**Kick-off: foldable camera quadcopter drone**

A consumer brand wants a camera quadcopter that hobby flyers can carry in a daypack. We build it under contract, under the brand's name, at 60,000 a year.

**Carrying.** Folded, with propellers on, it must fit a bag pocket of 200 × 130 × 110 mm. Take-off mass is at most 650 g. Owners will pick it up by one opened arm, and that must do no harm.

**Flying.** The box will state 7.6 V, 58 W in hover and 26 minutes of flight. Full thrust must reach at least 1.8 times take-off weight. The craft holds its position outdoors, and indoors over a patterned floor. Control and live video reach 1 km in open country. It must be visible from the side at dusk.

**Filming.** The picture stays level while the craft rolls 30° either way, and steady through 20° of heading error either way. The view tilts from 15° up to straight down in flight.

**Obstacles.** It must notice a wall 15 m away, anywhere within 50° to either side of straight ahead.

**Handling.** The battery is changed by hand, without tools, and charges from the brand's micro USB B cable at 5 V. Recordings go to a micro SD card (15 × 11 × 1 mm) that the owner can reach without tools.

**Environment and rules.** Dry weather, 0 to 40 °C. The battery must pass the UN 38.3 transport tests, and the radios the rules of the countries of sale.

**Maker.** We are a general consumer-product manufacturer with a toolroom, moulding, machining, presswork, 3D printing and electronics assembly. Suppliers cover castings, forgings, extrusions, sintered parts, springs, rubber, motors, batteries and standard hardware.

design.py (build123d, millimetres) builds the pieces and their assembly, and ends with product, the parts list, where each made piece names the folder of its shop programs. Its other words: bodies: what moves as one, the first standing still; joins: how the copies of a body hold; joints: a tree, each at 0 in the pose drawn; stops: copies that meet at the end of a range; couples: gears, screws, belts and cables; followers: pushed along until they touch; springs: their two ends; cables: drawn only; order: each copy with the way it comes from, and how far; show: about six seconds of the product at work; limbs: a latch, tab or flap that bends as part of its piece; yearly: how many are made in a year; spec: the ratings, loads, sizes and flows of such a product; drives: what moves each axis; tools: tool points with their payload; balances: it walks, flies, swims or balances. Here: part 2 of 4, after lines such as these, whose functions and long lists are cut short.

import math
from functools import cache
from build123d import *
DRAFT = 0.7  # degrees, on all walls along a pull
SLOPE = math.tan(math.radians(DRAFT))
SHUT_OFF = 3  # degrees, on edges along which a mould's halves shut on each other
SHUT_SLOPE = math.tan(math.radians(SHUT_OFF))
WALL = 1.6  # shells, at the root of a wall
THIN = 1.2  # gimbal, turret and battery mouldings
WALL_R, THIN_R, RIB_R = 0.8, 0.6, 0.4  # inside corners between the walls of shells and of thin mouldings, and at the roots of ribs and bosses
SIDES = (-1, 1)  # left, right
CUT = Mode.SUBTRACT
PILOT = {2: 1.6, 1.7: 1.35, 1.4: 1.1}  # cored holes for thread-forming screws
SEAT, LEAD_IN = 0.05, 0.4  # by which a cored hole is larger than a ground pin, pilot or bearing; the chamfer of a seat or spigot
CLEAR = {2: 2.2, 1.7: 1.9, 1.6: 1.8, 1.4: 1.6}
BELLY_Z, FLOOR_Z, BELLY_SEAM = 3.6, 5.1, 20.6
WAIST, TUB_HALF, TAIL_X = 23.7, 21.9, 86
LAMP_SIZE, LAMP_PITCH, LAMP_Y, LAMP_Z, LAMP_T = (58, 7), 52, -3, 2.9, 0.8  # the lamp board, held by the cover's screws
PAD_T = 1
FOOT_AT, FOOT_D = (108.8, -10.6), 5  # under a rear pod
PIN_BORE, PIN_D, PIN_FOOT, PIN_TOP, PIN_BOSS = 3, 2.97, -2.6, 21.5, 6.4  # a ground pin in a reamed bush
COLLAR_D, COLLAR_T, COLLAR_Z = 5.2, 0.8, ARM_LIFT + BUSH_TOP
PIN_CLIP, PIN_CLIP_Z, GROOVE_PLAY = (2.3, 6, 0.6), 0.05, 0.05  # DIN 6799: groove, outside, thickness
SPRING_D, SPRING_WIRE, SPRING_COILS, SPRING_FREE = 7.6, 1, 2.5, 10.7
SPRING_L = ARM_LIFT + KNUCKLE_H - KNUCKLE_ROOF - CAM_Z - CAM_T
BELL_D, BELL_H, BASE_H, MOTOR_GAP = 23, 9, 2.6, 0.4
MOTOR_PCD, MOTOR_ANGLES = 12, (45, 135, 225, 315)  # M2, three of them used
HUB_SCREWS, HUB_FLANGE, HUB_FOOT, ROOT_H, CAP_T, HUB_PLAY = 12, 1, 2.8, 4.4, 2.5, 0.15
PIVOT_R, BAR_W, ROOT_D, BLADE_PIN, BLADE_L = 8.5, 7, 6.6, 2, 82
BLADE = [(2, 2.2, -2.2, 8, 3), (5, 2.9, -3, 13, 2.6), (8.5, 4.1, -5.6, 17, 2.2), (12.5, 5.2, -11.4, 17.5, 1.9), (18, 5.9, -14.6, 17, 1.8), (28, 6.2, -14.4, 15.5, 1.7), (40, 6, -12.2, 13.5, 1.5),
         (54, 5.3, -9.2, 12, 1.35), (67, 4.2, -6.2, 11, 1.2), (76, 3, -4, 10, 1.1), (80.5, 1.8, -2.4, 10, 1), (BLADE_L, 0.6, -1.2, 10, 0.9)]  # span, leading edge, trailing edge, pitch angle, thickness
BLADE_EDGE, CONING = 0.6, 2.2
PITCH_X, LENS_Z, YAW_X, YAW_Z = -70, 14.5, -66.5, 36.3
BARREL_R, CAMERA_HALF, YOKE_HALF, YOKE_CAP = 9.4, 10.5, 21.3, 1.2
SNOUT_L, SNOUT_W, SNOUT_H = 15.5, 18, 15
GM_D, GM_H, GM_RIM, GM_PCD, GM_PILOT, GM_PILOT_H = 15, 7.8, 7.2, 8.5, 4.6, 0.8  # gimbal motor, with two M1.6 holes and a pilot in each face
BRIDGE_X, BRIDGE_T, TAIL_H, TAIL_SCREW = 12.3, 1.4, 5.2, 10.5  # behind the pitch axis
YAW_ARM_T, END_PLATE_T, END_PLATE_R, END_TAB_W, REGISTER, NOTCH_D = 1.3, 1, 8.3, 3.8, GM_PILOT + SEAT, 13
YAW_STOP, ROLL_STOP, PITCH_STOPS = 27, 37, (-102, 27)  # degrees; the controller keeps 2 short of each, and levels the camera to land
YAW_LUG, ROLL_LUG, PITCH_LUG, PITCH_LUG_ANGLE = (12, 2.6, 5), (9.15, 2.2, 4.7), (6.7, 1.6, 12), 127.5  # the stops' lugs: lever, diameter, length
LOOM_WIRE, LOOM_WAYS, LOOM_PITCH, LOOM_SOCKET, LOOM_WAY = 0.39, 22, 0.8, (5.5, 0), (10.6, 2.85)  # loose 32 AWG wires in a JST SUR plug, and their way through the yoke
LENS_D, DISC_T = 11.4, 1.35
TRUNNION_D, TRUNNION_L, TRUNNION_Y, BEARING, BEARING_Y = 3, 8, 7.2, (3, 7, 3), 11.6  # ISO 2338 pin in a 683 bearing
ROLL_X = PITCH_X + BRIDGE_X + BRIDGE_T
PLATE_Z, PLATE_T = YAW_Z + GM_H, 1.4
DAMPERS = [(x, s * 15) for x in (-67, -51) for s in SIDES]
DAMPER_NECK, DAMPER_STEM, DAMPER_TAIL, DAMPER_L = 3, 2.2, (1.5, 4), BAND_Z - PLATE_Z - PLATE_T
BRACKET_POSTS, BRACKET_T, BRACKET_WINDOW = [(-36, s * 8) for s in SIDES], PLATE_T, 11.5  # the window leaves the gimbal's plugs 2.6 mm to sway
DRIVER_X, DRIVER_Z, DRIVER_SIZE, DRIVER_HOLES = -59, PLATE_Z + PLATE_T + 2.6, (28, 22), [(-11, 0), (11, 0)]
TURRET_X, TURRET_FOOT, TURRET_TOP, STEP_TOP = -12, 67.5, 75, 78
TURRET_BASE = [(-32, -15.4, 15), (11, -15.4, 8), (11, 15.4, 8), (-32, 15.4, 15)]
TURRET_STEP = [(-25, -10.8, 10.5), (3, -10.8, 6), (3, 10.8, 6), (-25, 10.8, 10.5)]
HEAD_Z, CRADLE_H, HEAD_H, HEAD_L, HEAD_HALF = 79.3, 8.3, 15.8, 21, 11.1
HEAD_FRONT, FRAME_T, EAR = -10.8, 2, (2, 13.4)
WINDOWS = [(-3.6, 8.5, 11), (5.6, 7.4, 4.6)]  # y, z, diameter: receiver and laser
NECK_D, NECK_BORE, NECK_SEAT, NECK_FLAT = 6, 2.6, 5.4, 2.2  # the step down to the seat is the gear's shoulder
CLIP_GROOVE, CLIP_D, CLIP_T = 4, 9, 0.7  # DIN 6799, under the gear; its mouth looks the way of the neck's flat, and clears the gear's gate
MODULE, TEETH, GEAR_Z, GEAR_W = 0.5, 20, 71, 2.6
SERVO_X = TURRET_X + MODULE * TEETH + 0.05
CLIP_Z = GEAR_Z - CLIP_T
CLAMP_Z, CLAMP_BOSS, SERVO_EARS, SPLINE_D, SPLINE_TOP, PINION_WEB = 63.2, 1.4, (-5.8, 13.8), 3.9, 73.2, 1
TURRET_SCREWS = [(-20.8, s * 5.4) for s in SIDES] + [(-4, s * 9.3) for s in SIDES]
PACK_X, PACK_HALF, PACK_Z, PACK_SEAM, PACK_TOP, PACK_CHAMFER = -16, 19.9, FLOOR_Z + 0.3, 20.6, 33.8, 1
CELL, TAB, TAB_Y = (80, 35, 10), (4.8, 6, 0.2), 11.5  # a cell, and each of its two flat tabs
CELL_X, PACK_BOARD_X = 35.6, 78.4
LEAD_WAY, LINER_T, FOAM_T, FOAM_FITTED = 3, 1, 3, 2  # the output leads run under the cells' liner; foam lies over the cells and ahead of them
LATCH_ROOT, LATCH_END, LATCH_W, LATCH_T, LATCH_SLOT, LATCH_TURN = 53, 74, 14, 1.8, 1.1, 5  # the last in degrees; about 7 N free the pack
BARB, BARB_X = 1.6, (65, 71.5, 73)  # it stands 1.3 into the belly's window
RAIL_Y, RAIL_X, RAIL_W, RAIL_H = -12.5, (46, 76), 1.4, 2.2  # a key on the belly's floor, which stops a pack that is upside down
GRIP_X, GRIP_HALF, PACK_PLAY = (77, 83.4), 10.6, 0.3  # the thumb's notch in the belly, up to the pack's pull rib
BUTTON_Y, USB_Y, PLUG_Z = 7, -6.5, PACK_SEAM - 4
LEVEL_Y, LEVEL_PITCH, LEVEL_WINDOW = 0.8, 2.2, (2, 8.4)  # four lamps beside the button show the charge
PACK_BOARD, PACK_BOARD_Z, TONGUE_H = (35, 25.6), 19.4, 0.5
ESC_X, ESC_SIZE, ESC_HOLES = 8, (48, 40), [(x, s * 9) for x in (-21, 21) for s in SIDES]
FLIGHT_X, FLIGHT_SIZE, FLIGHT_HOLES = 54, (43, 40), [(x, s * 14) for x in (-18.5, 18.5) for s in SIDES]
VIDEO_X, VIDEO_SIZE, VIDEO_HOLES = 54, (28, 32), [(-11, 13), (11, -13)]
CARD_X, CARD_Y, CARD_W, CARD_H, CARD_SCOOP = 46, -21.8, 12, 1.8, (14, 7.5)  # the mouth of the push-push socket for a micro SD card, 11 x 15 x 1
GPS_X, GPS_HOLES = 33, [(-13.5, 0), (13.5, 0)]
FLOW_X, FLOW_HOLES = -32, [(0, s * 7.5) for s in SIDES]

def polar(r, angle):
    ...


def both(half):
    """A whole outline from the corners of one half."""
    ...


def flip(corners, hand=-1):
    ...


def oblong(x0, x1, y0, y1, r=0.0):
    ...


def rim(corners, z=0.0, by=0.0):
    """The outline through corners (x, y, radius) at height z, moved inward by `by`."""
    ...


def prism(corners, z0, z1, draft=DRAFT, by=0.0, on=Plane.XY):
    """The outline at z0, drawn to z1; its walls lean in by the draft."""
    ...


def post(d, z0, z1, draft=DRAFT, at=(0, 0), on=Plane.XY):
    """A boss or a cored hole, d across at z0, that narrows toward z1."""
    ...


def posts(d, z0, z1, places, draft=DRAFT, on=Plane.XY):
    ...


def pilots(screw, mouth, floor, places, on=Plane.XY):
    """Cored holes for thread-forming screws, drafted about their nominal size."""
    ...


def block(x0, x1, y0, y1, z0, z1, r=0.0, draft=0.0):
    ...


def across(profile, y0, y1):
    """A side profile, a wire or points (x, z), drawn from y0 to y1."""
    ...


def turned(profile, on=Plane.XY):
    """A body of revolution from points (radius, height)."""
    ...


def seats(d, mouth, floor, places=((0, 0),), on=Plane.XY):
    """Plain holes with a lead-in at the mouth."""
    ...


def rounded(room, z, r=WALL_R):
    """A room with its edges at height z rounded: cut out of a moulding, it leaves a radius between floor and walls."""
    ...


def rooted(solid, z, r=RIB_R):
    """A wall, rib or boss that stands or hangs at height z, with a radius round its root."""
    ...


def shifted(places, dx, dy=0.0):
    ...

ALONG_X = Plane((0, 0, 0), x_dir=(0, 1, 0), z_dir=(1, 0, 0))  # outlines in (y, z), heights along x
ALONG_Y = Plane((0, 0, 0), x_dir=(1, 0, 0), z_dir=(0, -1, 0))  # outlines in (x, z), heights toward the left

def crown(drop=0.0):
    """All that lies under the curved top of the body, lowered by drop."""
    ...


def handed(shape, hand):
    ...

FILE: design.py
def pin_profile(d=PIN_D):
    """The hinge pin, without its groove: (radius, height)."""
    r, top = d / 2, COLLAR_Z + COLLAR_T
    return [(0, PIN_FOOT), (r - LEAD_IN, PIN_FOOT), (r, PIN_FOOT + LEAD_IN), (r, COLLAR_Z), (COLLAR_D / 2, COLLAR_Z), (COLLAR_D / 2, top), (r, top), (r, PIN_TOP - 2 * LEAD_IN), (r - LEAD_IN, PIN_TOP), (0, PIN_TOP)]


def make_hinge_pin():
    with BuildPart() as pin:
        with BuildSketch(Plane.XZ):
            Polygon(*pin_profile(), align=None)
            with Locations((PIN_CLIP[0] / 2, PIN_CLIP_Z)):
                Rectangle(PIN_D, PIN_CLIP[2] + GROOVE_PLAY, align=Align.MIN, mode=CUT)
        revolve(axis=Axis.Z)
    return pin.part


def make_hinge_spring():
    with BuildPart() as spring:
        add(post(SPRING_D, 0, SPRING_L, 0))
        add(post(SPRING_D - 2 * SPRING_WIRE, 0, SPRING_L, 0), mode=CUT)
    return spring.part


# ---------------------------------------------------------------- propellers


HUB_BAR = oblong(-BAR_W / 2, BAR_W / 2, -PIVOT_R - BAR_W / 2, PIVOT_R + BAR_W / 2, BAR_W / 2 - 0.1)
PIVOTS = [(0, s * PIVOT_R) for s in SIDES]
CAP_Z = HUB_FOOT + ROOT_H + 2 * HUB_PLAY
BLADE_PIN_L = 8  # ISO 2338
PIN_GRIP = (BLADE_PIN_L - CAP_Z + HUB_FOOT) / 2


def make_prop_hub():
    """It is screwed to the motor's bell and centred on the bell's pilot."""
    with BuildPart() as hub:
        add(prism([(-10, 0, 2.8), (0, -9, 1), (10, 0, 2.8), (0, 9, 1)], 0, HUB_FLANGE, 3))
        add(prism(HUB_BAR, 0, HUB_FOOT, 1))
        add(posts(CLEAR[2], 0, HUB_FOOT, [(s * HUB_SCREWS / 2, 0) for s in SIDES], 0) + seats(BLADE_PIN + SEAT, HUB_FOOT, HUB_FOOT - PIN_GRIP, PIVOTS), mode=CUT)
        add([post(3.6, 0, 1.9, 0), post(CLEAR[1.7], 0, HUB_FOOT, 0)], mode=CUT)
    return hub.part


def make_prop_cap():
    """The upper bar of the hub: it shuts the blades' pins in. Its screw carries no torque, and can't back out, since the bell lies under its head."""
    with BuildPart() as cap:
        add(prism(HUB_BAR, 0, CAP_T, 1))
        fillet(cap.edges().group_by(Axis.Z)[-1], 0.6)
        add(block(-2.1, 2.1, -2.8, 2.8, 0, HUB_FOOT - CAP_Z, 2, 1))
        add([*seats(BLADE_PIN + SEAT, 0, PIN_GRIP + 0.1, PIVOTS), *pilots(1.7, HUB_FOOT - CAP_Z, 0.4, [(0, 0)])], mode=CUT)
    return cap.part


def chord_point(row, t, lift=0.0):
    """A point of a blade's section, t of the way from its leading to its trailing edge, `lift` of the thickness above its camber line."""
    span, lead, trail, pitch, thick = row
    y = lead + (trail - lead) * t
    hump = 4 * t ** 0.8 * (1 - t ** 0.8)
    return span, y, span * math.tan(math.radians(CONING)) + y * math.tan(math.radians(pitch)) + 0.03 * (lead - trail) * hump + lift * (BLADE_EDGE + (thick - BLADE_EDGE) * hump)


@cache
def blade_shape():
    """A blade along +x from its pivot, for a rotor that turns counter-clockwise seen from above."""
    sections = []
    for row in BLADE:
        top, bottom = ([chord_point(row, k / 6, lift) for k in range(7)] for lift in (0.5, -0.5))
        sections.append(Wire([Edge.make_spline(top, parameters=list(range(7))), Edge.make_line(top[-1], bottom[-1]), Edge.make_spline(bottom[::-1], parameters=list(range(7))), Edge.make_line(bottom[0], top[0])]))
    with BuildPart() as blade:
        add(Solid.make_loft(sections))
        add(turned([(0, -ROOT_H / 2), (ROOT_D / 2 - 0.05, -ROOT_H / 2), (ROOT_D / 2, 0), (ROOT_D / 2 - 0.05, ROOT_H / 2), (0, ROOT_H / 2)], Plane.XY.rotated((0, 0, 180))))
        add(post(BLADE_PIN + 0.1, -3, 3, 0), mode=CUT)
    return blade.part


def make_blade_ccw():
    return blade_shape()


def make_blade_cw():
    return handed(blade_shape(), -1)


# ---------------------------------------------------------------- gimbal; camera, yoke and caps are drawn about the point where the pitch and roll axes cross

MOTOR_HOLES = [(s * GM_PCD / 2, 0) for s in SIDES]
TAIL_END = BRIDGE_X + BRIDGE_T
PLATE_Y = CAMERA_HALF + GM_H
YAW_BACK = ROLL_X + GM_H - YAW_X  # from the yaw axis to the seat of the roll motor


def toward(side):
    """Outlines in (x, z) on the left and (x, -z) on the right, heights outward along the pitch axis."""
    return ALONG_Y if side < 0 else ALONG_Y.rotated((180, 0, 0))


def teardrop(side, y0, y1, draft=DRAFT, by=0.0):
    """The outline of a side housing: a barrel with a tail."""
    return post(2 * (BARREL_R - by), y0, y1, draft, on=toward(side)) + prism(oblong(3, TAIL_END, -TAIL_H, TAIL_H, 1.6), y0, y1, draft, by, toward(side))


def snout(by=0.0):
    half = CAMERA_HALF - 1.6
    sections = [rim(oblong(-half, half, -BARREL_R, BARREL_R, 1.5), 0, by), rim(oblong(0.3 - SNOUT_W / 2, SNOUT_W / 2 - 0.3, -SNOUT_H / 2, SNOUT_H / 2, 4), by * 1.4 - SNOUT_L, by)]
    return ALONG_X * Solid.make_loft(sections, ruled=True)


def vent_slots():
    """Five slots, and a small hole behind each."""
    return [vent for y in (-4.2, -2.1, 0, 2.1, 4.2) for vent in (block(-11, -4.5, y - 0.5, y + 0.5, 11, 6, 0.4, 0.5), post(1, 11, 6, 0, (-2.9, y)))]


def make_camera_front():
    with BuildPart() as front:
        add(snout())
        fillet(front.edges().group_by(Axis.X)[0], 0.8)
        add(snout(THIN), mode=CUT)
        add([post(LENS_D + 0.1, -SNOUT_L, 0.6 - SNOUT_L, 0, on=ALONG_X), post(LENS_D - 1.2, -SNOUT_L, -12, 0, on=ALONG_X)], mode=CUT)
        add([post(NOTCH_D, -12, 12, 0, on=ALONG_Y), *vent_slots()], mode=CUT)  # room for the pitch motor's screws; vents
    return front.part


def drafted_gap(x0, x1, half):
    """The room between two cheeks, which opens toward the nose; `half` is its half width at x = 0."""
    return prism(both([(x0, half - x0 * SLOPE, 0), (x1, half - x1 * SLOPE, 0)]), -14, 14, 0)


def barrel_gap():
    return drafted_gap(-12, 10, CAMERA_HALF - DISC_T)


def yoke_gap():
    return drafted_gap(-14, TAIL_END + 1, CAMERA_HALF + 0.4)


def trunnion_boss():
    """A rib on the right disc that makes the pivot pin's seat one diameter long."""
    return prism(oblong(TRUNNION_Y - THIN - 0.1, CAMERA_HALF - 0.6, -2.9, 2.9), BARREL_R - 0.7, -2.9, on=ALONG_X)


def pitch_slot():
    """An arc in the right disc: its ends meet the pivot cap's finger, and stop the pitch."""
    lever, d, _ = PITCH_LUG
    play = 0.2
    low, high = (PITCH_LUG_ANGLE + stop - math.copysign(math.degrees(play / lever), stop) for stop in PITCH_STOPS)
    arc = Edge.make_three_point_arc(*((*polar(lever, -angle), 0) for angle in (low, (low + high) / 2, high)))
    return toward(1).offset(CAMERA_HALF - DISC_T - 0.2) * Solid.extrude(Face(Wire([arc]).offset_2d(d / 2 + play)), (0, 0, 2))


def make_camera_back():
    """A half barrel between two discs: the left one is screwed to the pitch motor, the right one holds the pivot pin."""
    with BuildPart() as back:
        add(post(2 * BARREL_R, -CAMERA_HALF, CAMERA_HALF, 0, on=ALONG_Y))
        add([turned([(0, 9), (8, 9), (8, CAMERA_HALF - 0.25), (7, CAMERA_HALF - 0.1), (0, CAMERA_HALF - 0.1)], toward(s)).translate((-2.7, 0, 0)) for s in SIDES])  # the discs blend into the snout
        add([barrel_gap() & post(2 * (BARREL_R - THIN), -12, 12, 0, on=ALONG_Y), barrel_gap() & block(-12, 0, -12, 12, -12, 12)], mode=CUT)
        add(posts(2.2, 0, 7, [(0, s * 5) for s in SIDES], -1, ALONG_X))  # they press the camera module forward
        add(trunnion_boss())
        add([*seats(TRUNNION_D + SEAT, CAMERA_HALF, TRUNNION_Y, on=toward(1)), pitch_slot()], mode=CUT)
        add([*posts(CLEAR[1.6], 8, 11, MOTOR_HOLES, 0, toward(-1)), *seats(REGISTER, CAMERA_HALF, 8, on=toward(-1)), *posts(3.5, 5.5, 11, MOTOR_HOLES, 0, toward(1))], mode=CUT)
    return back.part


def make_roll_yoke():
    with BuildPart() as yoke:
        add([teardrop(s, CAMERA_HALF, YOKE_HALF) for s in SIDES])
        add(yoke_gap(), mode=CUT)
        add([prism(oblong(-11.6, 11.6, 0.4 - TAIL_H, TAIL_H - 0.4), BRIDGE_X, TAIL_END - 0.05, 0, on=ALONG_X), post(GM_D - 1, BRIDGE_X, TAIL_END, 0, on=ALONG_X)])
        lever, d, length = ROLL_LUG  # it swings between the yaw arm's ribs
        add([prism(oblong(-2, 2, 4, lever + 1.8, 1.8), BRIDGE_X, TAIL_END, 0, on=ALONG_X), post(d, TAIL_END, TAIL_END + length, DRAFT, (0, lever), ALONG_X)])
        for side in SIDES:
            tail = prism(oblong(3, TAIL_END, -TAIL_H, TAIL_H, 1.6), YOKE_HALF, 12.2, DRAFT, THIN, toward(side))
            if side < 0:  # the boss of the end plate's screw
                tail -= prism(oblong(3, TAIL_END, -1.7, 1.7), 12, PLATE_Y, on=toward(side))
            add([post(GM_D + 0.7, YOKE_HALF, 10, 0.5, on=toward(side)), post(16.7, PLATE_Y, YOKE_HALF, 0, on=toward(side)), tail], mode=CUT)
        add([*pilots(1.4, PLATE_Y, 13.6, [(TAIL_SCREW, 0)], toward(-1)), post(2.2, 10, 13, 0, LOOM_WAY, toward(-1))], mode=CUT)  # the end plate's screw, the loom's way
        add([*posts(CLEAR[1.6], BRIDGE_X, TAIL_END, MOTOR_HOLES, 0, ALONG_X), *seats(REGISTER, TAIL_END, BRIDGE_X, on=ALONG_X)], mode=CUT)
    return yoke.part


def yoke_cap(side):
    lean = (YOKE_HALF - CAMERA_HALF) * SLOPE
    with BuildPart() as cap:
        add(teardrop(side, YOKE_HALF, YOKE_HALF + YOKE_CAP, 18, lean))
        add(turned([(7.3, YOKE_HALF), (8.3, YOKE_HALF), (8.3, YOKE_HALF - 0.9), (8, YOKE_HALF - 1.2), (7.3, YOKE_HALF - 1.2)], toward(side)))
        if side > 0:  # the seat of the pivot's bearing, and on a rib of it the finger that stops the pitch
            lever, d, length = PITCH_LUG
            add(post(BEARING[1] + 2.8, YOKE_HALF, BEARING_Y, on=toward(side)))
            add([post(d, YOKE_HALF - length, YOKE_HALF, -0.5, polar(lever, -PITCH_LUG_ANGLE), toward(side)), toward(side) * (Rotation(0, 0, -PITCH_LUG_ANGLE) * block(4.2, lever, -0.55, 0.55, YOKE_HALF, BEARING_Y, draft=0.5))])
            add([*seats(BEARING[1] + SEAT, BEARING_Y, BEARING_Y + BEARING[2], on=toward(side)), post(BEARING[1] - 0.9, BEARING_Y, YOKE_HALF, on=toward(side))], mode=CUT)
        else:
            add(block(5, 10, -YOKE_HALF, 2 - YOKE_HALF, -4, 4), mode=CUT)  # the loom passes here
    return cap.part


def make_motor_cap():
    return yoke_cap(-1)


def make_pivot_cap():
    return yoke_cap(1)


def make_end_plate():
    """Carries the pitch motor's stator in the yoke."""
    with BuildPart() as plate:
        with BuildSketch():
            Circle(END_PLATE_R)
            with Locations((TAIL_SCREW / 2, 0)):
                SlotCenterToCenter(TAIL_SCREW, END_TAB_W)
            with Locations(MOTOR_HOLES):
                Circle(CLEAR[1.6] / 2, mode=CUT)
            with Locations((TAIL_SCREW, 0)):
                Circle(CLEAR[1.4] / 2, mode=CUT)
            Circle(REGISTER / 2, mode=CUT)
        extrude(amount=END_PLATE_T)
    return plate.part


def under_yaw_arm():
    """What lies under the arm's upper leg, which thickens toward its root."""
    return across([(-10, -YAW_ARM_T + 0.09), (20, -YAW_ARM_T - 0.18), (20, -3), (-10, -3)], -10, 10)


def make_yaw_arm():
    """An angle that hangs under the yaw motor and carries the roll motor behind the camera; drawn from the rotor's face."""
    drop, half, back = LENS_Z - YAW_Z, GM_D / 2 + 0.3, YAW_BACK + YAW_ARM_T
    with BuildPart() as arm:
        add(prism([(-half, -half, half - 0.1), (YAW_BACK, -half, 0), (YAW_BACK, half, 0), (-half, half, half - 0.1)], 0, -2, 0))
        add(under_yaw_arm(), mode=CUT)
        add(prism([(-half, 0, 0), (-half, drop - half, half - 0.1), (half, drop - half, half - 0.1), (half, 0, 0)], YAW_BACK, back, 0, on=ALONG_X))
        for side in SIDES:  # the ribs' lower ends stop the roll
            sections = ((YAW_BACK, 0, drop + 5.8), (YAW_BACK - 5, 0.07, drop + 6), (YAW_BACK - 7, 0.1, -1.7))
            add(Solid.make_loft([Wire.make_polygon([(x, side * y, z) for y, z in ((half - by, -1), (half - 1.3 + by, -1), (half - 1.3 + by, low), (half - by, low))]) for x, by, low in sections], ruled=True))
        lever, d, length = YAW_LUG
        add(post(d, 0, length, at=(lever, 0)))
        add([*posts(CLEAR[1.6], 0, -3, [(0, x) for x, _ in MOTOR_HOLES], 0), *seats(REGISTER, 0, -3), *posts(CLEAR[1.6], YAW_BACK, back, shifted(MOTOR_HOLES, 0, drop), 0, ALONG_X), *seats(REGISTER, YAW_BACK, back, [(0, drop)], ALONG_X)], mode=CUT)
        add(post(2.6, YAW_BACK, back, 0, (0, -4), ALONG_X), mode=CUT)  # the loom's way
    return arm.part


def make_gimbal_plate():
    """Carries the yaw motor and the two shoulders that stop the yaw below, the driver board above, and hangs on four dampers."""
    bosses, (lever, d, length) = shifted(DRIVER_HOLES, DRIVER_X), YAW_LUG
    apart = 2 * math.degrees(math.asin((d - GM_H * SLOPE) / 2 / lever))
    with BuildPart() as plate:
        add(block(DAMPERS[0][0] - 4.8, DAMPERS[-1][0] + 5, -19, 19, 0, PLATE_T, 4.6, 2))
        add(posts(3.4, PLATE_T, DRIVER_Z - PLATE_Z, bosses, 1) + posts(d, 0, -length, shifted([polar(lever, s * (YAW_STOP + apart)) for s in SIDES], YAW_X)))
        add(seats(DAMPER_NECK + 0.1, PLATE_T, 0, DAMPERS) + pilots(1.4, DRIVER_Z - PLATE_Z, 0, bosses), mode=CUT)
        add([*seats(REGISTER, 0, PLATE_T, [(YAW_X, 0)]), *posts(CLEAR[1.6], 0, PLATE_T, [(YAW_X, x) for x, _ in MOTOR_HOLES], 0)], mode=CUT)
        add(block(YAW_X + 7.7, YAW_X + 9.7, -3, 5.2, 0, PLATE_T, 0.9), mode=CUT)  # the way of the yaw motor's wires
    return plate.part


def make_damper_bracket():
    """It rests on the pockets' walls and on two posts, and the dampers hang from it."""
    with BuildPart() as bracket:
        add(prism(both([(DAMPERS[0][0] - 4.5, 19, 4.5), (-48, 19, 2), (-46, 24, 1.5), (-41, 24, 1.5), (BRACKET_POSTS[0][0] + 3.5, 10, 3)]), 0, BRACKET_T, 2))
        add([block(-66.5, -39, s * 17.6, s * 18.8, BRACKET_T, BRACKET_T + 2.4, draft=1) for s in SIDES])
        add([block(-67.5, -41, -BRACKET_WINDOW, BRACKET_WINDOW, 0, BRACKET_T, 2), *seats(DAMPER_NECK + 0.1, 0, BRACKET_T, DAMPERS), *posts(CLEAR[2], 0, BRACKET_T, BRACKET_POSTS, 0)], mode=CUT)
    return bracket.part


def make_damper():
    """A slim stem of 30 Shore A with a collar, a neck, a head and a tail to pull it in by at each end."""
    r, tail, head = DAMPER_NECK / 2, DAMPER_TAIL[0] / 2, -PLATE_T - 1.8
    end = [(0, head - DAMPER_TAIL[1]), (tail - 0.2, head - DAMPER_TAIL[1]), (tail, head), (2.2, -PLATE_T - 0.4), (2.2, -PLATE_T), (r, -PLATE_T), (r, 0), (2.4, 0), (2.4, 0.6), (DAMPER_STEM / 2, 1.1)]
    with BuildPart() as damper:
        with BuildSketch(Plane.XZ):
            Polygon(*end, *((x, DAMPER_L - z) for x, z in reversed(end)), align=None)
        revolve(axis=Axis.Z)
    return damper.part


# ---------------------------------------------------------------- turret; the head is drawn about its axis, from the cradle's underside

TURRET_LEAN, STEP_LEAN = 24, 28
HEAD_BACK = HEAD_FRONT + HEAD_L
EARS = [(EAR[0], s * EAR[1]) for s in SIDES]
EAR_Z, LASER_Z, LASER_SCREWS = 4.4, 2.7, [(s * 5.7, 0) for s in SIDES]


def turret_form(by=0.0):
    return prism(TURRET_BASE, TURRET_FOOT, TURRET_TOP - by, TURRET_LEAN, by * 1.1) + prism(TURRET_STEP, TURRET_TOP - by, STEP_TOP - by, STEP_LEAN, by * 0.7)


def turret_room():
    """The hollow of the base round the head's journal and its four ribs, rounded under the ledge and the roof."""
    axis, room = (TURRET_X, 0), turret_form(THIN).solid()
    ledge = next(face for face in room.faces() if face.inner_wires())
    ribs = [Location(axis, 45 + 90 * k) * block(NECK_D / 2 + 0.6, 20, -0.55, 0.55, STEP_TOP - 1, GEAR_Z + GEAR_W + 0.4, draft=DRAFT) for k in range(4)]
    room = room.fillet(THIN_R, ledge.outer_wire().edges()) - [post(NECK_D + 2.6, STEP_TOP - 0.5, GEAR_Z + GEAR_W + 0.1, at=axis), *ribs]
    return rounded(room.solid(), STEP_TOP - THIN, RIB_R)


def make_turret_base():
    axis, lean = (TURRET_X, 0), math.tan(math.radians(TURRET_LEAN))
    with BuildPart() as base:
        add(turret_form())
        fillet([edge for edge in base.edges().filter_by_position(Axis.Z, TURRET_TOP - 0.01, TURRET_TOP + 0.01) if Face(rim(TURRET_STEP, TURRET_TOP)).distance_to(edge) > 0.5], 0.5)
        fillet(base.edges().group_by(Axis.Z)[-1], 0.5)
        for z in (70.7, 72.4, 74.1):  # grip ribs
            y = TURRET_BASE[2][1] - (z - 1 - TURRET_FOOT) * lean
            add(block(-17.4, -9.6, 0.05 - y, y - 0.05, z - 1.3, z, 1, 1))
        add(prism(TURRET_STEP, TURRET_TOP + 1, TURRET_TOP - 0.3, 0, -0.55) - prism(TURRET_STEP, TURRET_TOP + 2, TURRET_TOP - 1, 0, -0.05), mode=CUT)  # seam round the step
        add(turret_room(), mode=CUT)
        # the journal's collar, and the screw bosses
        add([post(NECK_D + 2.6, STEP_TOP - 0.5, HEAD_Z - 0.1, at=axis), *(boss & turret_form(THIN / 2) for boss in posts(3.5, 68, 80, TURRET_SCREWS, -DRAFT))])
        add([*seats(NECK_D + 0.3, HEAD_Z - 0.1, 70, [axis]), *pilots(1.7, 69, 74.4, TURRET_SCREWS), crown()], mode=CUT)
    return base.part


def cradle_form(by=0.0):
    half = HEAD_HALF + THIN - by
    section = prism([(-half, CRADLE_H, 0), (0.15 - half, by, 4.8 - by), (half - 0.15, by, 4.8 - by), (half, CRADLE_H, 0)], -14, 14, 0, on=ALONG_X)
    front = HEAD_FRONT - 4 * by  # the open front leans by the shut-off angle
    return section & across([(front - SHUT_SLOPE, CRADLE_H + 1), (front + (CRADLE_H + 1) * SHUT_SLOPE, -1), (HEAD_BACK + THIN - by - 0.15, -1), (HEAD_BACK + THIN - by, CRADLE_H + 1)], -20, 20)


def bulges(z0, by=0.0):
    return prism(both([(EAR[0] - 7.5, HEAD_HALF, 0), (EAR[0] - 4.6, EAR[1] + 2.8, 3.2), (EAR[0] + 5.4, EAR[1] + 2.8, 3.2), (EAR[0] + 8, HEAD_HALF, 0)]), CRADLE_H, z0, 1, by)


def d_section(d, flat, z0, z1):
    return post(d, z0, z1, 0) - block(flat, d, -d, d, z0, z1)


def clip_groove(d=8):
    """Its upper edge is chamfered, and leads the gear onto its seat."""
    top, r = GEAR_Z - HEAD_Z, NECK_SEAT / 2
    foot = top - CLIP_T - GROOVE_PLAY
    return turned([(CLIP_GROOVE / 2, foot), (d / 2, foot), (d / 2, top + 0.5), (r + 0.1, top + 0.5), (r - LEAD_IN, top), (CLIP_GROOVE / 2, top)])


def make_turret_cradle():
    seat = GEAR_Z + GEAR_W - HEAD_Z
    with BuildPart() as cradle:
        add(bulges(EAR_Z - THIN))
        fillet(cradle.edges().group_by(Axis.Z)[0], 1.1)
        add(cradle_form())
        add([cradle_form(THIN), bulges(EAR_Z, 1)], mode=CUT)
        # hollow neck with a pad at its root and a flat for the gear, seats of the laser module
        add([post(NECK_D + 0.06, 0, seat), d_section(NECK_SEAT + 0.04, NECK_FLAT + 0.02, CLIP_Z - HEAD_Z - 1, seat), post(10, THIN, LASER_Z - 0.15, 1), *posts(5.6, THIN, LASER_Z, LASER_SCREWS, 1)])
        chamfer(cradle.faces().sort_by(Axis.Z)[0].edges(), LEAD_IN)
        add(clip_groove(), mode=CUT)
        add([post(NECK_BORE + 0.25, -10.5, 3), *posts(3.5, 0, LASER_Z - 1.3, LASER_SCREWS, 0), *posts(CLEAR[1.6], 0, LASER_Z, LASER_SCREWS, 0), *posts(CLEAR[1.4], 2.9, EAR_Z, EARS, 0)], mode=CUT)
    return cradle.part


def hood_form(by=0.0):
    half, top = HEAD_HALF - 0.1 - by, HEAD_H - by
    section = prism([(-half, EAR_Z, 0), (half, EAR_Z, 0), (half - 0.15, top, 3 - by), (0.15 - half, top, 3 - by)], -14, 14, 0, on=ALONG_X)
    front, back = HEAD_FRONT + FRAME_T - 4 * by, HEAD_BACK - 0.1 - by
    return section & prism([(front, 0, 0), (back, 0, 0), (back - 0.2, top + 0.02, 2.6 - by), (front, top + 0.02, 0)], -20, 20, 0, on=ALONG_Y)


def hood_slits():
    return [block(-6.2, -4, s * (HEAD_HALF - 2), s * 13, EAR_Z, CRADLE_H + 2.4, draft=SHUT_OFF) for s in SIDES]


def make_turret_hood():
    with BuildPart() as hood:
        add([hood_form(), *(block(x - 4.4, x + 4.4, math.copysign(HEAD_HALF - 0.6, y), y + math.copysign(1.65, y), EAR_Z, CRADLE_H, 1.6, 1) for x, y in EARS)])
        add([hood_form(THIN), *posts(PILOT[1.4], EAR_Z, CRADLE_H, EARS, 0)], mode=CUT)
        add(hood_slits() + posts(1.6, CRADLE_H, EAR_Z + THIN, [(x + s * 2.6, y - math.copysign(0.4, y)) for x, y in EARS for s in SIDES]), mode=CUT)  # two pockets in each ear
    return hood.part


def head_outline():
    half = HEAD_HALF - 0.15
    return [(0.1 - half, THIN + 0.05, 3.7), (half - 0.1, THIN + 0.05, 3.7), (half - 0.1, HEAD_H, 3), (0.1 - half, HEAD_H, 3)]


def make_turret_frame():
    with BuildPart() as frame:
        add(prism(head_outline(), HEAD_FRONT + FRAME_T, HEAD_FRONT, 2, on=ALONG_X))
        fillet(frame.edges().group_by(Axis.X)[0], 0.4)
        add(prism(head_outline(), HEAD_FRONT, HEAD_FRONT + FRAME_T, 0, 1.3, ALONG_X), mode=CUT)
    return frame.part


def gear_outline(phase):
    """Involute teeth of 20 degrees, thinned for backlash."""
    pitch = MODULE * TEETH / 2
    base, root, tip = pitch * math.cos(math.radians(20)), pitch - 1.25 * MODULE, pitch + MODULE
    involute = lambda r: math.degrees(math.tan(a := math.acos(min(base / r, 1))) - a)
    half = lambda r: 90 / TEETH - math.degrees(0.02 / pitch) + involute(pitch) - involute(r)
    edges = []
    for k in range(TEETH):
        at = lambda r, a: (*polar(r, phase + k * 360 / TEETH + a), 0)
        for s in SIDES:
            edges += [Edge.make_line(at(root, s * half(base)), at(base, s * half(base))), Edge.make_three_point_arc(*(at(r, s * half(r)) for r in (base, pitch, tip)))]
        edges += [Edge.make_three_point_arc(at(tip, -half(tip)), at(tip, 0), at(tip, half(tip))), Edge.make_three_point_arc(at(root, half(base)), at(root, 180 / TEETH), at(root, 360 / TEETH - half(base)))]
    return Face(Wire(edges))


def make_turret_gear():
    """Its flat drives the head, and it lies between the neck's shoulder and a clip; the light press only takes up backlash. The lead-in is on the neck."""
    with BuildPart() as gear:
        extrude(gear_outline(0), GEAR_W, dir=(0, 0, 1))
        add(d_section(NECK_SEAT, NECK_FLAT, 0, GEAR_W), mode=CUT)
    return gear.part


def make_turret_pinion():
    web = SPLINE_TOP - GEAR_Z
    with BuildPart() as pinion:
        extrude(gear_outline(180 / TEETH), GEAR_W, dir=(0, 0, 1))
        add([post(6.2, 0, -1.1, 0), post(4.6, GEAR_W, web + PINION_WEB, 0)])
        add([d_section(SPLINE_D, 1.5, -1.1, web), post(CLEAR[1.6], 0, web + PINION_WEB, 0)], mode=CUT)
        chamfer(pinion.faces().sort_by(Axis.Z)[0].inner_wires()[0].edges(), 0.3)
    return pinion.part


def make_servo_clamp():
    """Carries the servo under the top shell."""
    ears = [(SERVO_X + x, 0) for x in SERVO_EARS]
    top = CLAMP_Z + THIN
    with BuildPart() as clamp:
        add(prism(both([(-25, 8.4, 2.5), (-4, 12.3, 3), (ears[1][0] + 2.8, 6, 2.5)]), CLAMP_Z, top, 2))
        add([*posts(4.3, top, 71, TURRET_SCREWS), *posts(4.3, CLAMP_Z, CLAMP_Z - CLAMP_BOSS, TURRET_SCREWS), *posts(3.3, CLAMP_Z, CLAMP_Z - 2.4, ears)])
        add([block(SERVO_X - 4.1, SERVO_X + 12.1, -4.2, 4.2, 60, top), post(4, CLAMP_Z, top, 0, (TURRET_X - 0.6, 0)), *posts(CLEAR[1.7], CLAMP_Z - CLAMP_BOSS, 72, TURRET_SCREWS, -DRAFT), *posts(PILOT[1.4], 60, top, ears, 0)], mode=CUT)
        add(crown(WALL), mode=Mode.INTERSECT)
    return clamp.part

# ---------------------------------------------------------------- battery

PACK = both([(PACK_X, PACK_HALF, 2), (TAIL_X - 0.5, PACK_HALF, 7.5)])
PACK_FLOOR = PACK_Z + THIN
PACK_CEILING, LINER_Z = PACK_TOP - THIN, PACK_FLOOR + LEAD_WAY
CELL_Z, CELL_FRONT, CELL_BACK = LINER_Z + LINER_T, CELL_X - CELL[0] / 2, CELL_X + CELL[0] / 2
LINER_X, LIP_X, LIP_H = CELL_FRONT - FOAM_FITTED - THIN, (CELL_BACK + 0.1, CELL_BACK + 1.1), 1.5  # the liner's front; the lips behind the cells
WELL_HALF = LATCH_W / 2 + LATCH_SLOT  # inside the well round the catch
TOP_PAD, END_PAD, PAD_R = (78, 32), (32, 18), 2
LEVEL_LAMPS = [(k - 1.5) * LEVEL_PITCH for k in range(4)]


def tail_openings():
    """Button, level lamps and USB socket, half in the tray and half in the lid."""
    windows = [[(y + s * (w / 2 + (1 - abs(t)) * h / 2 * SHUT_SLOPE), PACK_SEAM + t * h / 2, r * abs(t)) for s, t in ((-1, 0), (-1, -1), (1, -1), (1, 0), (1, 1), (-1, 1))] for y, w, h, r in ((USB_Y, 8.4, 3.6, 0.8), (LEVEL_Y, LEVEL_WINDOW[0] + 0.1, LEVEL_WINDOW[1] + 0.1, 0.6))]
    return [post(6.2, 82, 88, 0, (BUTTON_Y, PACK_SEAM), ALONG_X), *(prism(window, 82, 88, 0, on=ALONG_X) for window in windows)]


def plug_opening():
    return block(PACK_X - 0.6, PACK_X + 1.6, -6.05, 6.05, PLUG_Z - 4, PACK_SEAM, draft=-SHUT_OFF)


def board_guides(z0):
    """Ribs on the side walls, between which the pack's board stands."""
    end, half = PACK_SEAM + math.copysign(3, z0 - PACK_SEAM), PACK_BOARD[0] / 2
    return [block(PACK_BOARD_X - 1.2, PACK_BOARD_X + 2.3, s * (half - 0.7), s * (PACK_HALF - 1.1), z0, end, draft=0.5) - block(PACK_BOARD_X, PACK_BOARD_X + PACK_BOARD_T + 0.2, -half - 0.15, half + 0.15, z0, end, draft=-0.5) for s in SIDES]


def cell_ribs(z0):
    """Ribs on the side walls: five beside the cells, and one that backs the liner's front wall."""
    end, wall = PACK_SEAM + math.copysign(1, z0 - PACK_SEAM), PACK_HALF - 0.8
    beside = [block(x - 0.6, x + 0.6, s * (CELL[1] / 2 + 0.1), s * wall, z0, end, draft=0.5) for x in range(4, 70, 16) for s in SIDES]
    return beside + [block(LINER_X - THIN - 0.05, LINER_X - 0.05, s * 16, s * wall, z0, end, draft=0.5) for s in SIDES]


def nose_chamfer(z):
    """The lead-in on the pack's lower or upper front edge."""
    step = math.copysign(PACK_CHAMFER, PACK_SEAM - z)
    return across([(PACK_X - 1, z + 2 * step), (PACK_X + PACK_CHAMFER + 1, z - step), (PACK_X - 1, z - step)], -25, 25)


def key_groove(by=0.0):
    """The groove for the belly's key, or the ridge `by` round it."""
    half, end = RAIL_W / 2 + 0.4 + by, RAIL_X[1] + PACK_PLAY + by
    return block(PACK_X + (0.6 if by else -1), end, RAIL_Y - half, RAIL_Y + half, PACK_Z + by / 2, FLOOR_Z + RAIL_H + PACK_PLAY + by, draft=1)


def weld_tongues(play=0.0):
    """The inner half of each side wall stands up from the tray's rim; it locates the lid, and its crest melts into the lid's rebate."""
    return [block(PACK_X + 4 - play, CELL_BACK + play, s * (PACK_HALF - THIN - play), s * (PACK_HALF - THIN / 2 + play), PACK_SEAM, PACK_SEAM + TONGUE_H) for s in SIDES]


def latch_well():
    return block(LATCH_ROOT, LATCH_END + LATCH_SLOT, -WELL_HALF, WELL_HALF, PACK_Z, LINER_Z, draft=-DRAFT)


def make_battery_tray():
    """The catch is a tongue in a well of its floor: pressed up through the belly's window, it lets the pack slide out by the rib under its tail."""
    with BuildPart() as tray:
        add(prism(PACK, PACK_SEAM, PACK_Z))
        add([rounded(prism(PACK, PACK_SEAM, PACK_FLOOR, by=THIN), PACK_FLOOR, THIN_R), nose_chamfer(PACK_Z)], mode=CUT)
        # the well, and the ribs that carry the liner; the output leads lie between the two on the right
        add([rooted(block(LATCH_ROOT - THIN, LATCH_END + LATCH_SLOT + THIN, -WELL_HALF - THIN, WELL_HALF + THIN, PACK_FLOOR, LINER_Z, THIN, DRAFT), PACK_FLOOR), key_groove(1)])
        add([rooted(block(x0, x1, y - 0.55, y + 0.55, PACK_FLOOR, LINER_Z, draft=DRAFT), PACK_FLOOR) for x0, x1, y in ((LINER_X, 66, -16.8), (2, 66, 16.8), (LINER_X, LATCH_ROOT, -7), (2, LATCH_ROOT, 7), (LINER_X + 2, LATCH_ROOT, 0))])
        add([*board_guides(PACK_FLOOR), *cell_ribs(PACK_FLOOR)])
        add([latch_well() - block(LATCH_ROOT - 1, LATCH_END, -LATCH_W / 2, LATCH_W / 2, 0, PACK_Z + LATCH_T), key_groove()], mode=CUT)
        add(across([(BARB_X[0], PACK_Z), (BARB_X[1], PACK_Z - BARB), (BARB_X[2], PACK_Z - BARB), (BARB_X[2], PACK_Z)], -4.5, 4.5))
        add([*weld_tongues(), block(GRIP_X[1], GRIP_X[1] + 1.4, 1.6 - GRIP_HALF, GRIP_HALF - 1.6, PACK_Z, BELLY_Z, draft=2)])
        add([plug_opening(), *tail_openings()], mode=CUT)
    return tray.part


def make_battery_lid():
    with BuildPart() as lid:
        add(prism(PACK, PACK_SEAM, PACK_TOP))
        add([rounded(prism(PACK, PACK_SEAM, PACK_CEILING, by=THIN), PACK_CEILING, THIN_R), nose_chamfer(PACK_TOP)], mode=CUT)
        add([*board_guides(PACK_CEILING), *cell_ribs(PACK_CEILING), block(PACK_BOARD_X - 0.1, PACK_BOARD_X + 1.1, -15, 15, PACK_CEILING, PACK_BOARD_Z + PACK_BOARD[1] / 2 + 0.1)])
        add([rooted(block(x, x + THIN, -15, 15, PACK_CEILING, PACK_CEILING - FOAM_FITTED - LIP_H, draft=DRAFT), PACK_CEILING) for x in (LIP_X[0], LINER_X - THIN - 0.05)])  # behind the cells, and ahead of the liner
        add([*tail_openings(), *weld_tongues(0.05)], mode=CUT)
    return lid.part


def make_cell_liner():
    """The cells are taped to it by their whole face. It shuts the catch's well, stops the catch, covers the leads, and walls the socket off."""
    half, stop = CELL[1] / 2, PACK_Z + LATCH_T + (LATCH_END - LATCH_ROOT) * math.tan(math.radians(LATCH_TURN)) + 0.05
    with BuildPart() as liner:
        add([block(LINER_X, LIP_X[1], -half, half, LINER_Z, CELL_Z), block(LINER_X, LINER_X + THIN, -half, half, CELL_Z, CELL_Z + 2 * CELL[2], draft=0.5)])
        add([block(*LIP_X, -half, half, CELL_Z, CELL_Z + LIP_H), block(LATCH_END - 1.5, LATCH_END, -LATCH_W / 2, LATCH_W / 2, LINER_Z, stop)])
        add(block(69, 80, WELL_HALF + 1, 20, LINER_Z, CELL_Z + LIP_H), mode=CUT)  # the output leads rise to the board here
    return liner.part


def foam_pad(size):
    with BuildPart() as pad:
        with BuildSketch():
            RectangleRounded(*size, PAD_R)
        extrude(amount=FOAM_T)
    return pad.part


def make_top_pad():
    """Drawn free; the lid squeezes it by a third, and the cells may swell into it."""
    return foam_pad(TOP_PAD)


def make_end_pad():
    """Drawn free; the liner's wall squeezes it by a third, and it takes the cells' blow in a crash."""
    return foam_pad(END_PAD)


def make_light_guide():
    """Its flange lies behind the pack's tail wall, and a prong stands over each level lamp."""
    w, h = LEVEL_WINDOW
    with BuildPart() as guide:
        add([block(-w / 2, w / 2, -h / 2, h / 2, 0, THIN, 0.6), block(-w / 2 - 0.7, w / 2 + 0.7, -h / 2 - 0.7, h / 2 + 0.7, 0, -1, 0.6)])
        add([block(-0.8, 0.8, y - 0.6, y + 0.6, -1, -3.7, draft=1) for y in LEVEL_LAMPS])
    return guide.part


def make_power_button():
    """Its flange lies behind the pack's tail wall, and its stem on the switch."""
    with BuildPart() as button:
        add(turned([(0, -2.1), (1.2, -2.1), (1.25, -1), (3.8, -1), (3.8, 0), (2.95, 0), (2.95, 1.8), (2.6, 2.2), (0, 2.2)]))
    return button.part


# ---------------------------------------------------------------- boards and heat sink


def bare_board(size, holes, hole_d, thickness, corner=2, wire_holes=(), slots=()):
    with BuildPart() as board:
        with BuildSketch():
            RectangleRounded(*size, corner)
            for places, d in ((holes, hole_d), (wire_holes, WIRE_HOLE)):
                if places:
                    with Locations(places):
                        Circle(d / 2, mode=CUT)
            if slots:
                with Locations(slots):
                    SlotOverall(*TAB_SLOT, mode=CUT)
        extrude(amount=thickness)
    return board.part


ESC_T, FLIGHT_T, DRIVER_T, PACK_BOARD_T = 1.6, 1.2, 0.8, 1
LAMP_HOLES = [(s * LAMP_PITCH / 2, 0) for s in SIDES]
PHASE_X, PAD_Y, LAMP_PAD, POWER_PAD, ESC_SOCKET = (15.4, 9.8, 4.2), 17.8, (20.4, 16.4), (-21, 2.7), (20.3, 0)  # where leads end on the speed controller board
FLIGHT_SOCKETS = {"esc": (-8, -15), "gimbal": (-8, 15), "flow": (4, -15), "turret": (4, 15), "gps": (4, 4), "video": (17, 0)}
DRIVER_SOCKETS = {"flight": (4, 7), "video": (4, -7)}
SOCKET_H = 6.3  # where a lead leaves its mated JST SH plug, which isn't drawn
RADIO_SOCKET = (18.9, -7.25)  # U.FL, on the flight board
LAMP_LEAD_X, LAMP_POLES = -14, 2.2  # the two holes of a lamp's lead
TAB_SLOT = (TAB[1] + 1, 1)  # plated, in the pack's board; a tab lies on its lower side
TAB_Z = [CELL_Z + (k + 0.5) * CELL[2] + (TAB_SLOT[1] - TAB[2]) / 2 - PACK_BOARD_Z for k in (0, 1)]  # from the board's middle, for the lower and the upper cell
WIRE_HOLE, POWER_LEAD = 1.8, 2.6  # 16 AWG: the hole for its strands, and its diameter over the silicone
POWER_HOLES, TAB_SLOTS, OUTPUT_HOLES = flip([POWER_PAD]) + [POWER_PAD], [(s * TAB_Y, z) for s in SIDES for z in TAB_Z], [(y, -10.3) for y in (14.8, 10.6)]  # plus, then minus
PHASE_LEAD, SIGNAL_LEAD, LEAD_CLAMP_T = 1.2, 0.6, 2  # 22 AWG and 30 AWG with thin walls
SINK_BASE, SINK_H, SINK_L, VIDEO_H = 1, 5, 27, 3


def make_esc_board():
    return bare_board(ESC_SIZE, ESC_HOLES, CLEAR[2], ESC_T, 4, POWER_HOLES)


def make_flight_board():
    return bare_board(FLIGHT_SIZE, FLIGHT_HOLES, CLEAR[2], FLIGHT_T)


def make_gimbal_board():
    return bare_board(DRIVER_SIZE, DRIVER_HOLES, CLEAR[1.4], DRIVER_T)


def make_battery_board():
    return bare_board(PACK_BOARD, [], 0, PACK_BOARD_T, 1, OUTPUT_HOLES, TAB_SLOTS)


def make_lamp_board():
    return bare_board(LAMP_SIZE, LAMP_HOLES, CLEAR[1.7], LAMP_T, 1)


CLAMP_END, CLAMP_IN, CLAMP_OUT = LAMP_PAD[0] + 2.2, LAMP_PAD[1] - LAMP_POLES / 2 - 1.7, PAD_Y + 1.5
CLAMP_NOTCHES = [(LAMP_PAD[0], LAMP_PAD[1] - LAMP_POLES / 2), *((x, PAD_Y) for x in PHASE_X)]  # where each ends


def clamp_outline():
    w = PHASE_LEAD / 2
    teeth = [corner for x, y in CLAMP_NOTCHES for corner in ((x + w, CLAMP_OUT, 0.4), (x + w, y - w, 0.5), (x - w, y - w, 0.5), (x - w, CLAMP_OUT, 0.4))]
    half = [(CLAMP_END - 4.4, PAD_Y - 2, 0.5), (CLAMP_END - 4.4, CLAMP_IN, 1), (CLAMP_END, CLAMP_IN, 1), (CLAMP_END, CLAMP_OUT, 1), *teeth]
    return half + [(-x, y, r) for x, y, r in reversed(half)]


def make_lead_clamp():
    """A self-adhesive rubber comb that is pressed round the leads of two arms once they are soldered: it keeps the bending off the joints."""
    with BuildPart() as clamp:
        with BuildSketch():
            add(Face(rim(clamp_outline())))
        extrude(amount=LEAD_CLAMP_T)
    return clamp.part


def sink_profile():
    half = VIDEO_SIZE[1] / 2
    fins = [point for y in (9, 6, 3, 0, -3, -6, -9) for point in ((y + 0.5, SINK_BASE), (y + 0.5, SINK_H), (y - 0.5, SINK_H), (y - 0.5, SINK_BASE))]
    return [(-half, 0), (half, 0), (half, SINK_BASE), *fins, (-half, SINK_BASE)]


def make_heat_sink():
    with BuildPart() as sink:
        with BuildSketch(Plane.YZ):
            Polygon(*sink_profile(), align=None)
        extrude(amount=SINK_L / 2, both=True)
        add(posts(CLEAR[2], 0, SINK_BASE, VIDEO_HOLES, 0), mode=CUT)
    return sink.part


# ---------------------------------------------------------------- bought parts


def one(*solids, less=()):
    with BuildPart() as part:
        add(list(solids))
        if less:
            add(list(less), mode=CUT)
    return part.part


def recess(d, top):
    """The cross recess of a pan head."""
    return [Rotation(0, 0, angle) * block(-0.5 * d, 0.5 * d, -0.11 * d, 0.11 * d, top - 0.4 * d, top + 1) for angle in (0, 90)]


@cache
def make_tapping_screw(d, length):
    return one(turned([(0, -length), (0.1 * d, -length), (d / 2, 0.8 * d - length), (d / 2, 0), (0.95 * d, 0), (0.95 * d, 0.48 * d), (0.65 * d, 0.83 * d), (0, 0.83 * d)]), less=recess(d, 0.83 * d))


@cache
def make_machine_screw(d, length):
    return one(turned([(0, -length), (0.38 * d, -length), (d / 2, 0.12 * d - length), (d / 2, 0), (d, 0), (d, 0.36 * d), (0.6 * d, 0.8 * d), (0, 0.8 * d)]), less=recess(d, 0.8 * d))


def make_dowel(d, length):
    return one(turned([(0, 0), (0.4 * d, 0), (d / 2, 0.1 * d), (d / 2, length - 0.1 * d), (0.4 * d, length), (0, length)]))


def make_ring(bore, outside, width):
    return one(post(outside, 0, width, 0), less=[post(bore, 0, width, 0)])


def make_e_clip(groove, outside, t):
    """It opens toward +x."""
    return one(post(outside, 0, t, 0), less=[post(groove, 0, t, 0), block(0, outside, -0.42 * groove, 0.42 * groove, 0, t)])


def make_foot_pad():
    return one(turned([(0, 0), (FOOT_D / 2, 0), (FOOT_D / 2 - 0.4, -PAD_T), (0, -PAD_T)]))


STATOR_D, STATOR_H, MOTOR_BEARING, BEARING_ZS = 18, 6, (2, 5, 2.5), (1, 7)
BELL_Z = BASE_H + MOTOR_GAP
BELL_TOP = BELL_Z + BELL_H
MOTOR_BASE_HOLES = [polar(MOTOR_PCD / 2, angle) for angle in MOTOR_ANGLES]
HUB_HOLES = [(s * HUB_SCREWS / 2, 0) for s in SIDES]


def make_motor_stator():
    """Base, bearing tube, and a stack 18 x 6 of twelve wound teeth; its leads leave toward -x."""
    z0 = BELL_Z + 0.3
    tooth = block(4, 7.9, -1, 1, z0 - 0.5, z0 + STATOR_H + 0.4, 0.4) + (block(7.7, 10, -1.8, 1.8, z0, z0 + STATOR_H) & post(STATOR_D, 0, 12, 0))
    return one(post(20.2, 0, BASE_H, 0), post(7, 0, z0 + STATOR_H + 0.2, 0), post(9, z0, z0 + STATOR_H, 0), *(Rotation(0, 0, 30 * k) * tooth for k in range(12)),
               less=[post(4, 0, 12, 0), post(MOTOR_BEARING[1], 0, BEARING_ZS[0] + MOTOR_BEARING[2], 0), post(MOTOR_BEARING[1], BEARING_ZS[1], 12, 0), *posts(2, 0, BASE_H, MOTOR_BASE_HOLES, 0), block(-11, -6.5, -2.3, 2.3, 0, BASE_H)])


def make_motor_bell():
    """Can with fourteen magnets, four spokes, a pilot for the hub, and the shaft with its clip."""
    r, under = BELL_D / 2, BELL_TOP - 2
    can = turned([(r - 1, BELL_Z), (r, BELL_Z), (r, BELL_TOP - 1.1), (r - 0.5, BELL_TOP - 0.6), (r - 2.2, BELL_TOP), (1.75, BELL_TOP), (1.75, BELL_TOP + 0.4), (0, BELL_TOP + 0.4), (0, 0.2), (1, 0.2), (1, 0.6), (1.7, 0.6), (1.7, BEARING_ZS[0] - 0.03), (0.99, BEARING_ZS[0] - 0.03),
                  (0.99, BEARING_ZS[1] + MOTOR_BEARING[2] + 0.03), (1.5, BEARING_ZS[1] + MOTOR_BEARING[2] + 0.03), (1.5, under), (r - 1, under)])
    magnets = [Rotation(0, 0, 360 / 14 * k) * block(STATOR_D / 2 + 0.25, r - 0.8, -1.7, 1.7, BELL_Z + 0.3, BELL_Z + 0.3 + STATOR_H) for k in range(14)]
    windows = [Rotation(0, 0, 45 + 90 * k) * prism([(2.9, 0, 0.8), (8.2, -4.4, 0.5), (9.7, 0, 9), (8.2, 4.4, 0.5)], under - 0.1, BELL_TOP, 0) for k in range(4)]
    return one(can, *magnets, less=[*windows, *posts(2, under, BELL_TOP, HUB_HOLES, 0)])


def make_gimbal_stator():
    """Base with a pilot, two M1.6 holes and seven solder pads on its rim (three phases, two Hall signals, 3.3 V and ground), windings, bearings and Hall sensors; z = 0 is its seat."""
    r = GM_PILOT / 2
    return one(turned([(1.5, 0), (1.5, -GM_PILOT_H), (r - 0.2, -GM_PILOT_H), (r, 0.2 - GM_PILOT_H), (r, 0), (GM_RIM, 0), (GM_RIM, 2.2), (3, 2.2), (3, 2.5), (5.8, 2.5), (5.8, 5.4), (2, 5.4), (2, 0)]), less=posts(1.6, 0, 2.2, MOTOR_HOLES, 0))


def make_gimbal_rotor():
    """Bell with its magnet ring and a pilot, and a hollow shaft for the loom."""
    r, top = GM_PILOT / 2, GM_H + GM_PILOT_H
    return one(turned([(1.3, 0.2), (1.98, 0.2), (1.98, 5.43), (2.6, 5.43), (2.6, 5.7), (6, 5.7), (6, 2.4), (GM_D / 2, 2.4), (GM_D / 2, GM_H), (r, GM_H), (r, top - 0.2), (r - 0.2, top), (1.6, top), (1.3, top - 0.3)]), less=posts(1.6, 5.7, GM_H, MOTOR_HOLES, 0))


def make_camera_module():
    """Sensor and gyro board, M8 lens holder and lens."""
    front = THIN * 1.4 - SNOUT_L
    return one(prism(oblong(-5.5, 5.5, -6.5, 6.5, 0.5), -1.4, 0, 0, on=ALONG_X), prism(oblong(-4.8, 4.8, -4.8, 4.8), -5.5, -1.4, 0, on=ALONG_X),
               turned([(0, -5.5), (4, -5.5), (4, -11), (5.7, -11), (5.7, front), (5, front), (5, 0.7 - SNOUT_L), (4.2, 0.7 - SNOUT_L), (2.2, 1.9 - SNOUT_L), (1.6, 1.4 - SNOUT_L), (0, 1.1 - SNOUT_L)], ALONG_X))


def make_camera_window():
    return one(post(LENS_D, 0.1 - SNOUT_L, 0.6 - SNOUT_L, 0, on=ALONG_X))


def make_laser_module():
    face = HEAD_FRONT + 0.7
    return one(prism(head_outline(), face, HEAD_FRONT + FRAME_T, 0, 1.4, ALONG_X) - block(-9.4, 0, -12, 12, 0, LASER_Z), prism(head_outline(), HEAD_FRONT + FRAME_T, 8, 0, 1.5, ALONG_X), block(-8, 8, -4, 4, LASER_Z, 5),
               less=[*(turned([(0, -1), (d / 2, -1), (d / 2, 0), (0.36 * d, 1.2), (0.36 * d, 2.2), (0, 2.2)], ALONG_X.shift_origin((0, y, z)).offset(face)) - block(-20, 0, -12, 12, 0, 4) for y, z, d in WINDOWS), *posts(1.6, LASER_Z, LASER_Z + 2.5, LASER_SCREWS, 0)])


def make_laser_lens(d):
    with BuildPart() as lens:
        with BuildSketch(Plane.XZ):
            with BuildLine():
                Polyline((0, 1.9), (0, 0), (0.35 * d, 0), (0.35 * d, 1.9 - 0.1 * d))
                TangentArc((0, 1.9), (0.35 * d, 1.9 - 0.1 * d), tangent=(1, 0))
            make_face()
        revolve(axis=Axis.Z)
    return lens.part


SERVO_Z = CLAMP_Z + THIN  # the underside of its ears


def make_servo_case():
    return one(block(-4, 12, -4.1, 4.1, -11.3, 3.2), block(SERVO_EARS[0] - 1.6, SERVO_EARS[1] + 1.6, -4.1, 4.1, 0, 1), post(7.6, 3.2, 5.2, 0), less=[post(4, 1, 6, 0), *posts(CLEAR[1.4], 0, 1, [(x, 0) for x in SERVO_EARS], 0)])


def make_servo_output():
    return one(post(3.95, 1.02, 5.4, 0), d_section(SPLINE_D + 0.04, 1.52, 5.4, SPLINE_TOP - SERVO_Z), less=[post(1.6, 4, 9, 0)])


def make_cell():
    """A pouch with two flat tabs at its rear end."""
    tabs = [block(CELL[0] / 2, CELL[0] / 2 + TAB[0], s * TAB_Y - TAB[1] / 2, s * TAB_Y + TAB[1] / 2, (CELL[2] - TAB[2]) / 2, (CELL[2] + TAB[2]) / 2) for s in SIDES]
    return one(prism(oblong(-CELL[1] / 2, CELL[1] / 2, 0, CELL[2], 1.5), -CELL[0] / 2, CELL[0] / 2, 0, on=ALONG_X), *tabs)


def plug_blades(play=0.0):
    return [block(-2, 6.5 + play, y - 0.4 - play, y + 0.4 + play, -2.5 - play, 2.5 + play) for y in (-3.6, -1.2, 1.2, 3.6)]


def make_battery_plug():
    """Four gold blades, two for each pole; x = 0 is the pack's front."""
    return one(block(-6.45, -1.95, -7.85, 7.85, -5, 5), block(-7.6, -0.3, -6, 6, -5, 5), *plug_blades())


SOCKET_LUGS = [(2.9, -3), (5.8, 3.2)]  # plus, then minus


def make_battery_socket():
    """Its flange lies behind the pack's front wall and its back on the liner; two solder lugs hang under it."""
    lugs = [block(x - 1.2, x + 1.2, y - 0.5, y, -4, PACK_FLOOR + 0.4 - PLUG_Z) for x, y in SOCKET_LUGS]
    return one(block(0.1, LINER_X - PACK_X - 0.05, -6, 6, -4, 3.95), block(THIN + 0.15, THIN + 1.4, -7.5, 7.5, -4, 3.95), *lugs, less=plug_blades(0.02))


SWITCH_TRAVEL = 0.25


def make_tact_switch():
    return one(block(-2.6, 2.6, -2.6, 2.6, 0, 1.5), less=[post(2.44, 0.8, 1.5, 0)])


def make_switch_plunger():
    return one(post(2.4, 0.8 + SWITCH_TRAVEL, 2.4, 0))


def make_usb_socket():
    """Micro USB B, upright."""
    mouth = both([(-1.45, 3.9, 0.4), (0.6, 3.9, 0.4), (1.45, 3, 0.3)])
    return one(prism(mouth, 0, 5.8, 0).rotate(Axis.Z, 90), less=[prism(mouth, 2, 5.8, 0, 0.3).rotate(Axis.Z, 90) - block(-2.5, 2.5, -0.7, -0.1, 0, 5.4)])


def make_video_module():
    """5 GHz video link and recorder: board, shield can, spacers and a push-push micro SD socket on a tongue."""
    x0, x1 = (CARD_X - VIDEO_X + s * CARD_W / 2 for s in SIDES)
    return one(block(-VIDEO_SIZE[0] / 2, VIDEO_SIZE[0] / 2, -VIDEO_SIZE[1] / 2, VIDEO_SIZE[1] / 2, 0, 1, 1.5), block(-12, 12, -10, 10, 1, VIDEO_H), *posts(4, 1, VIDEO_H, VIDEO_HOLES, 0), block(x0, x1, CARD_Y, CARD_Y + 14.5, -CARD_H, 1),
               less=[*posts(CLEAR[2], 0, VIDEO_H, VIDEO_HOLES, 0), block(x0 + 0.4, x1 - 0.4, CARD_Y, CARD_Y + 13.5, -1.5, -0.4)])


def make_gps_module():
    """Board, ceramic patch 18 x 18 and shielded receiver with compass."""
    return one(block(-16, 16, -11, 11, 0, 1, 1.5), block(-9, 9, -9, 9, 1, 5, 1.5), block(-8, 8, -6, 6, -2.2, 0), less=posts(CLEAR[2], 0, 1, GPS_HOLES, 0))


def make_flow_camera():
    return one(block(-5.5, 5.5, -9.8, 9.8, 0, 1, 1), block(-4, 4, -4, 4, -3, 0), post(5.6, -5.5, -3, 0), less=posts(CLEAR[1.7], 0, 1, FLOW_HOLES, 0))
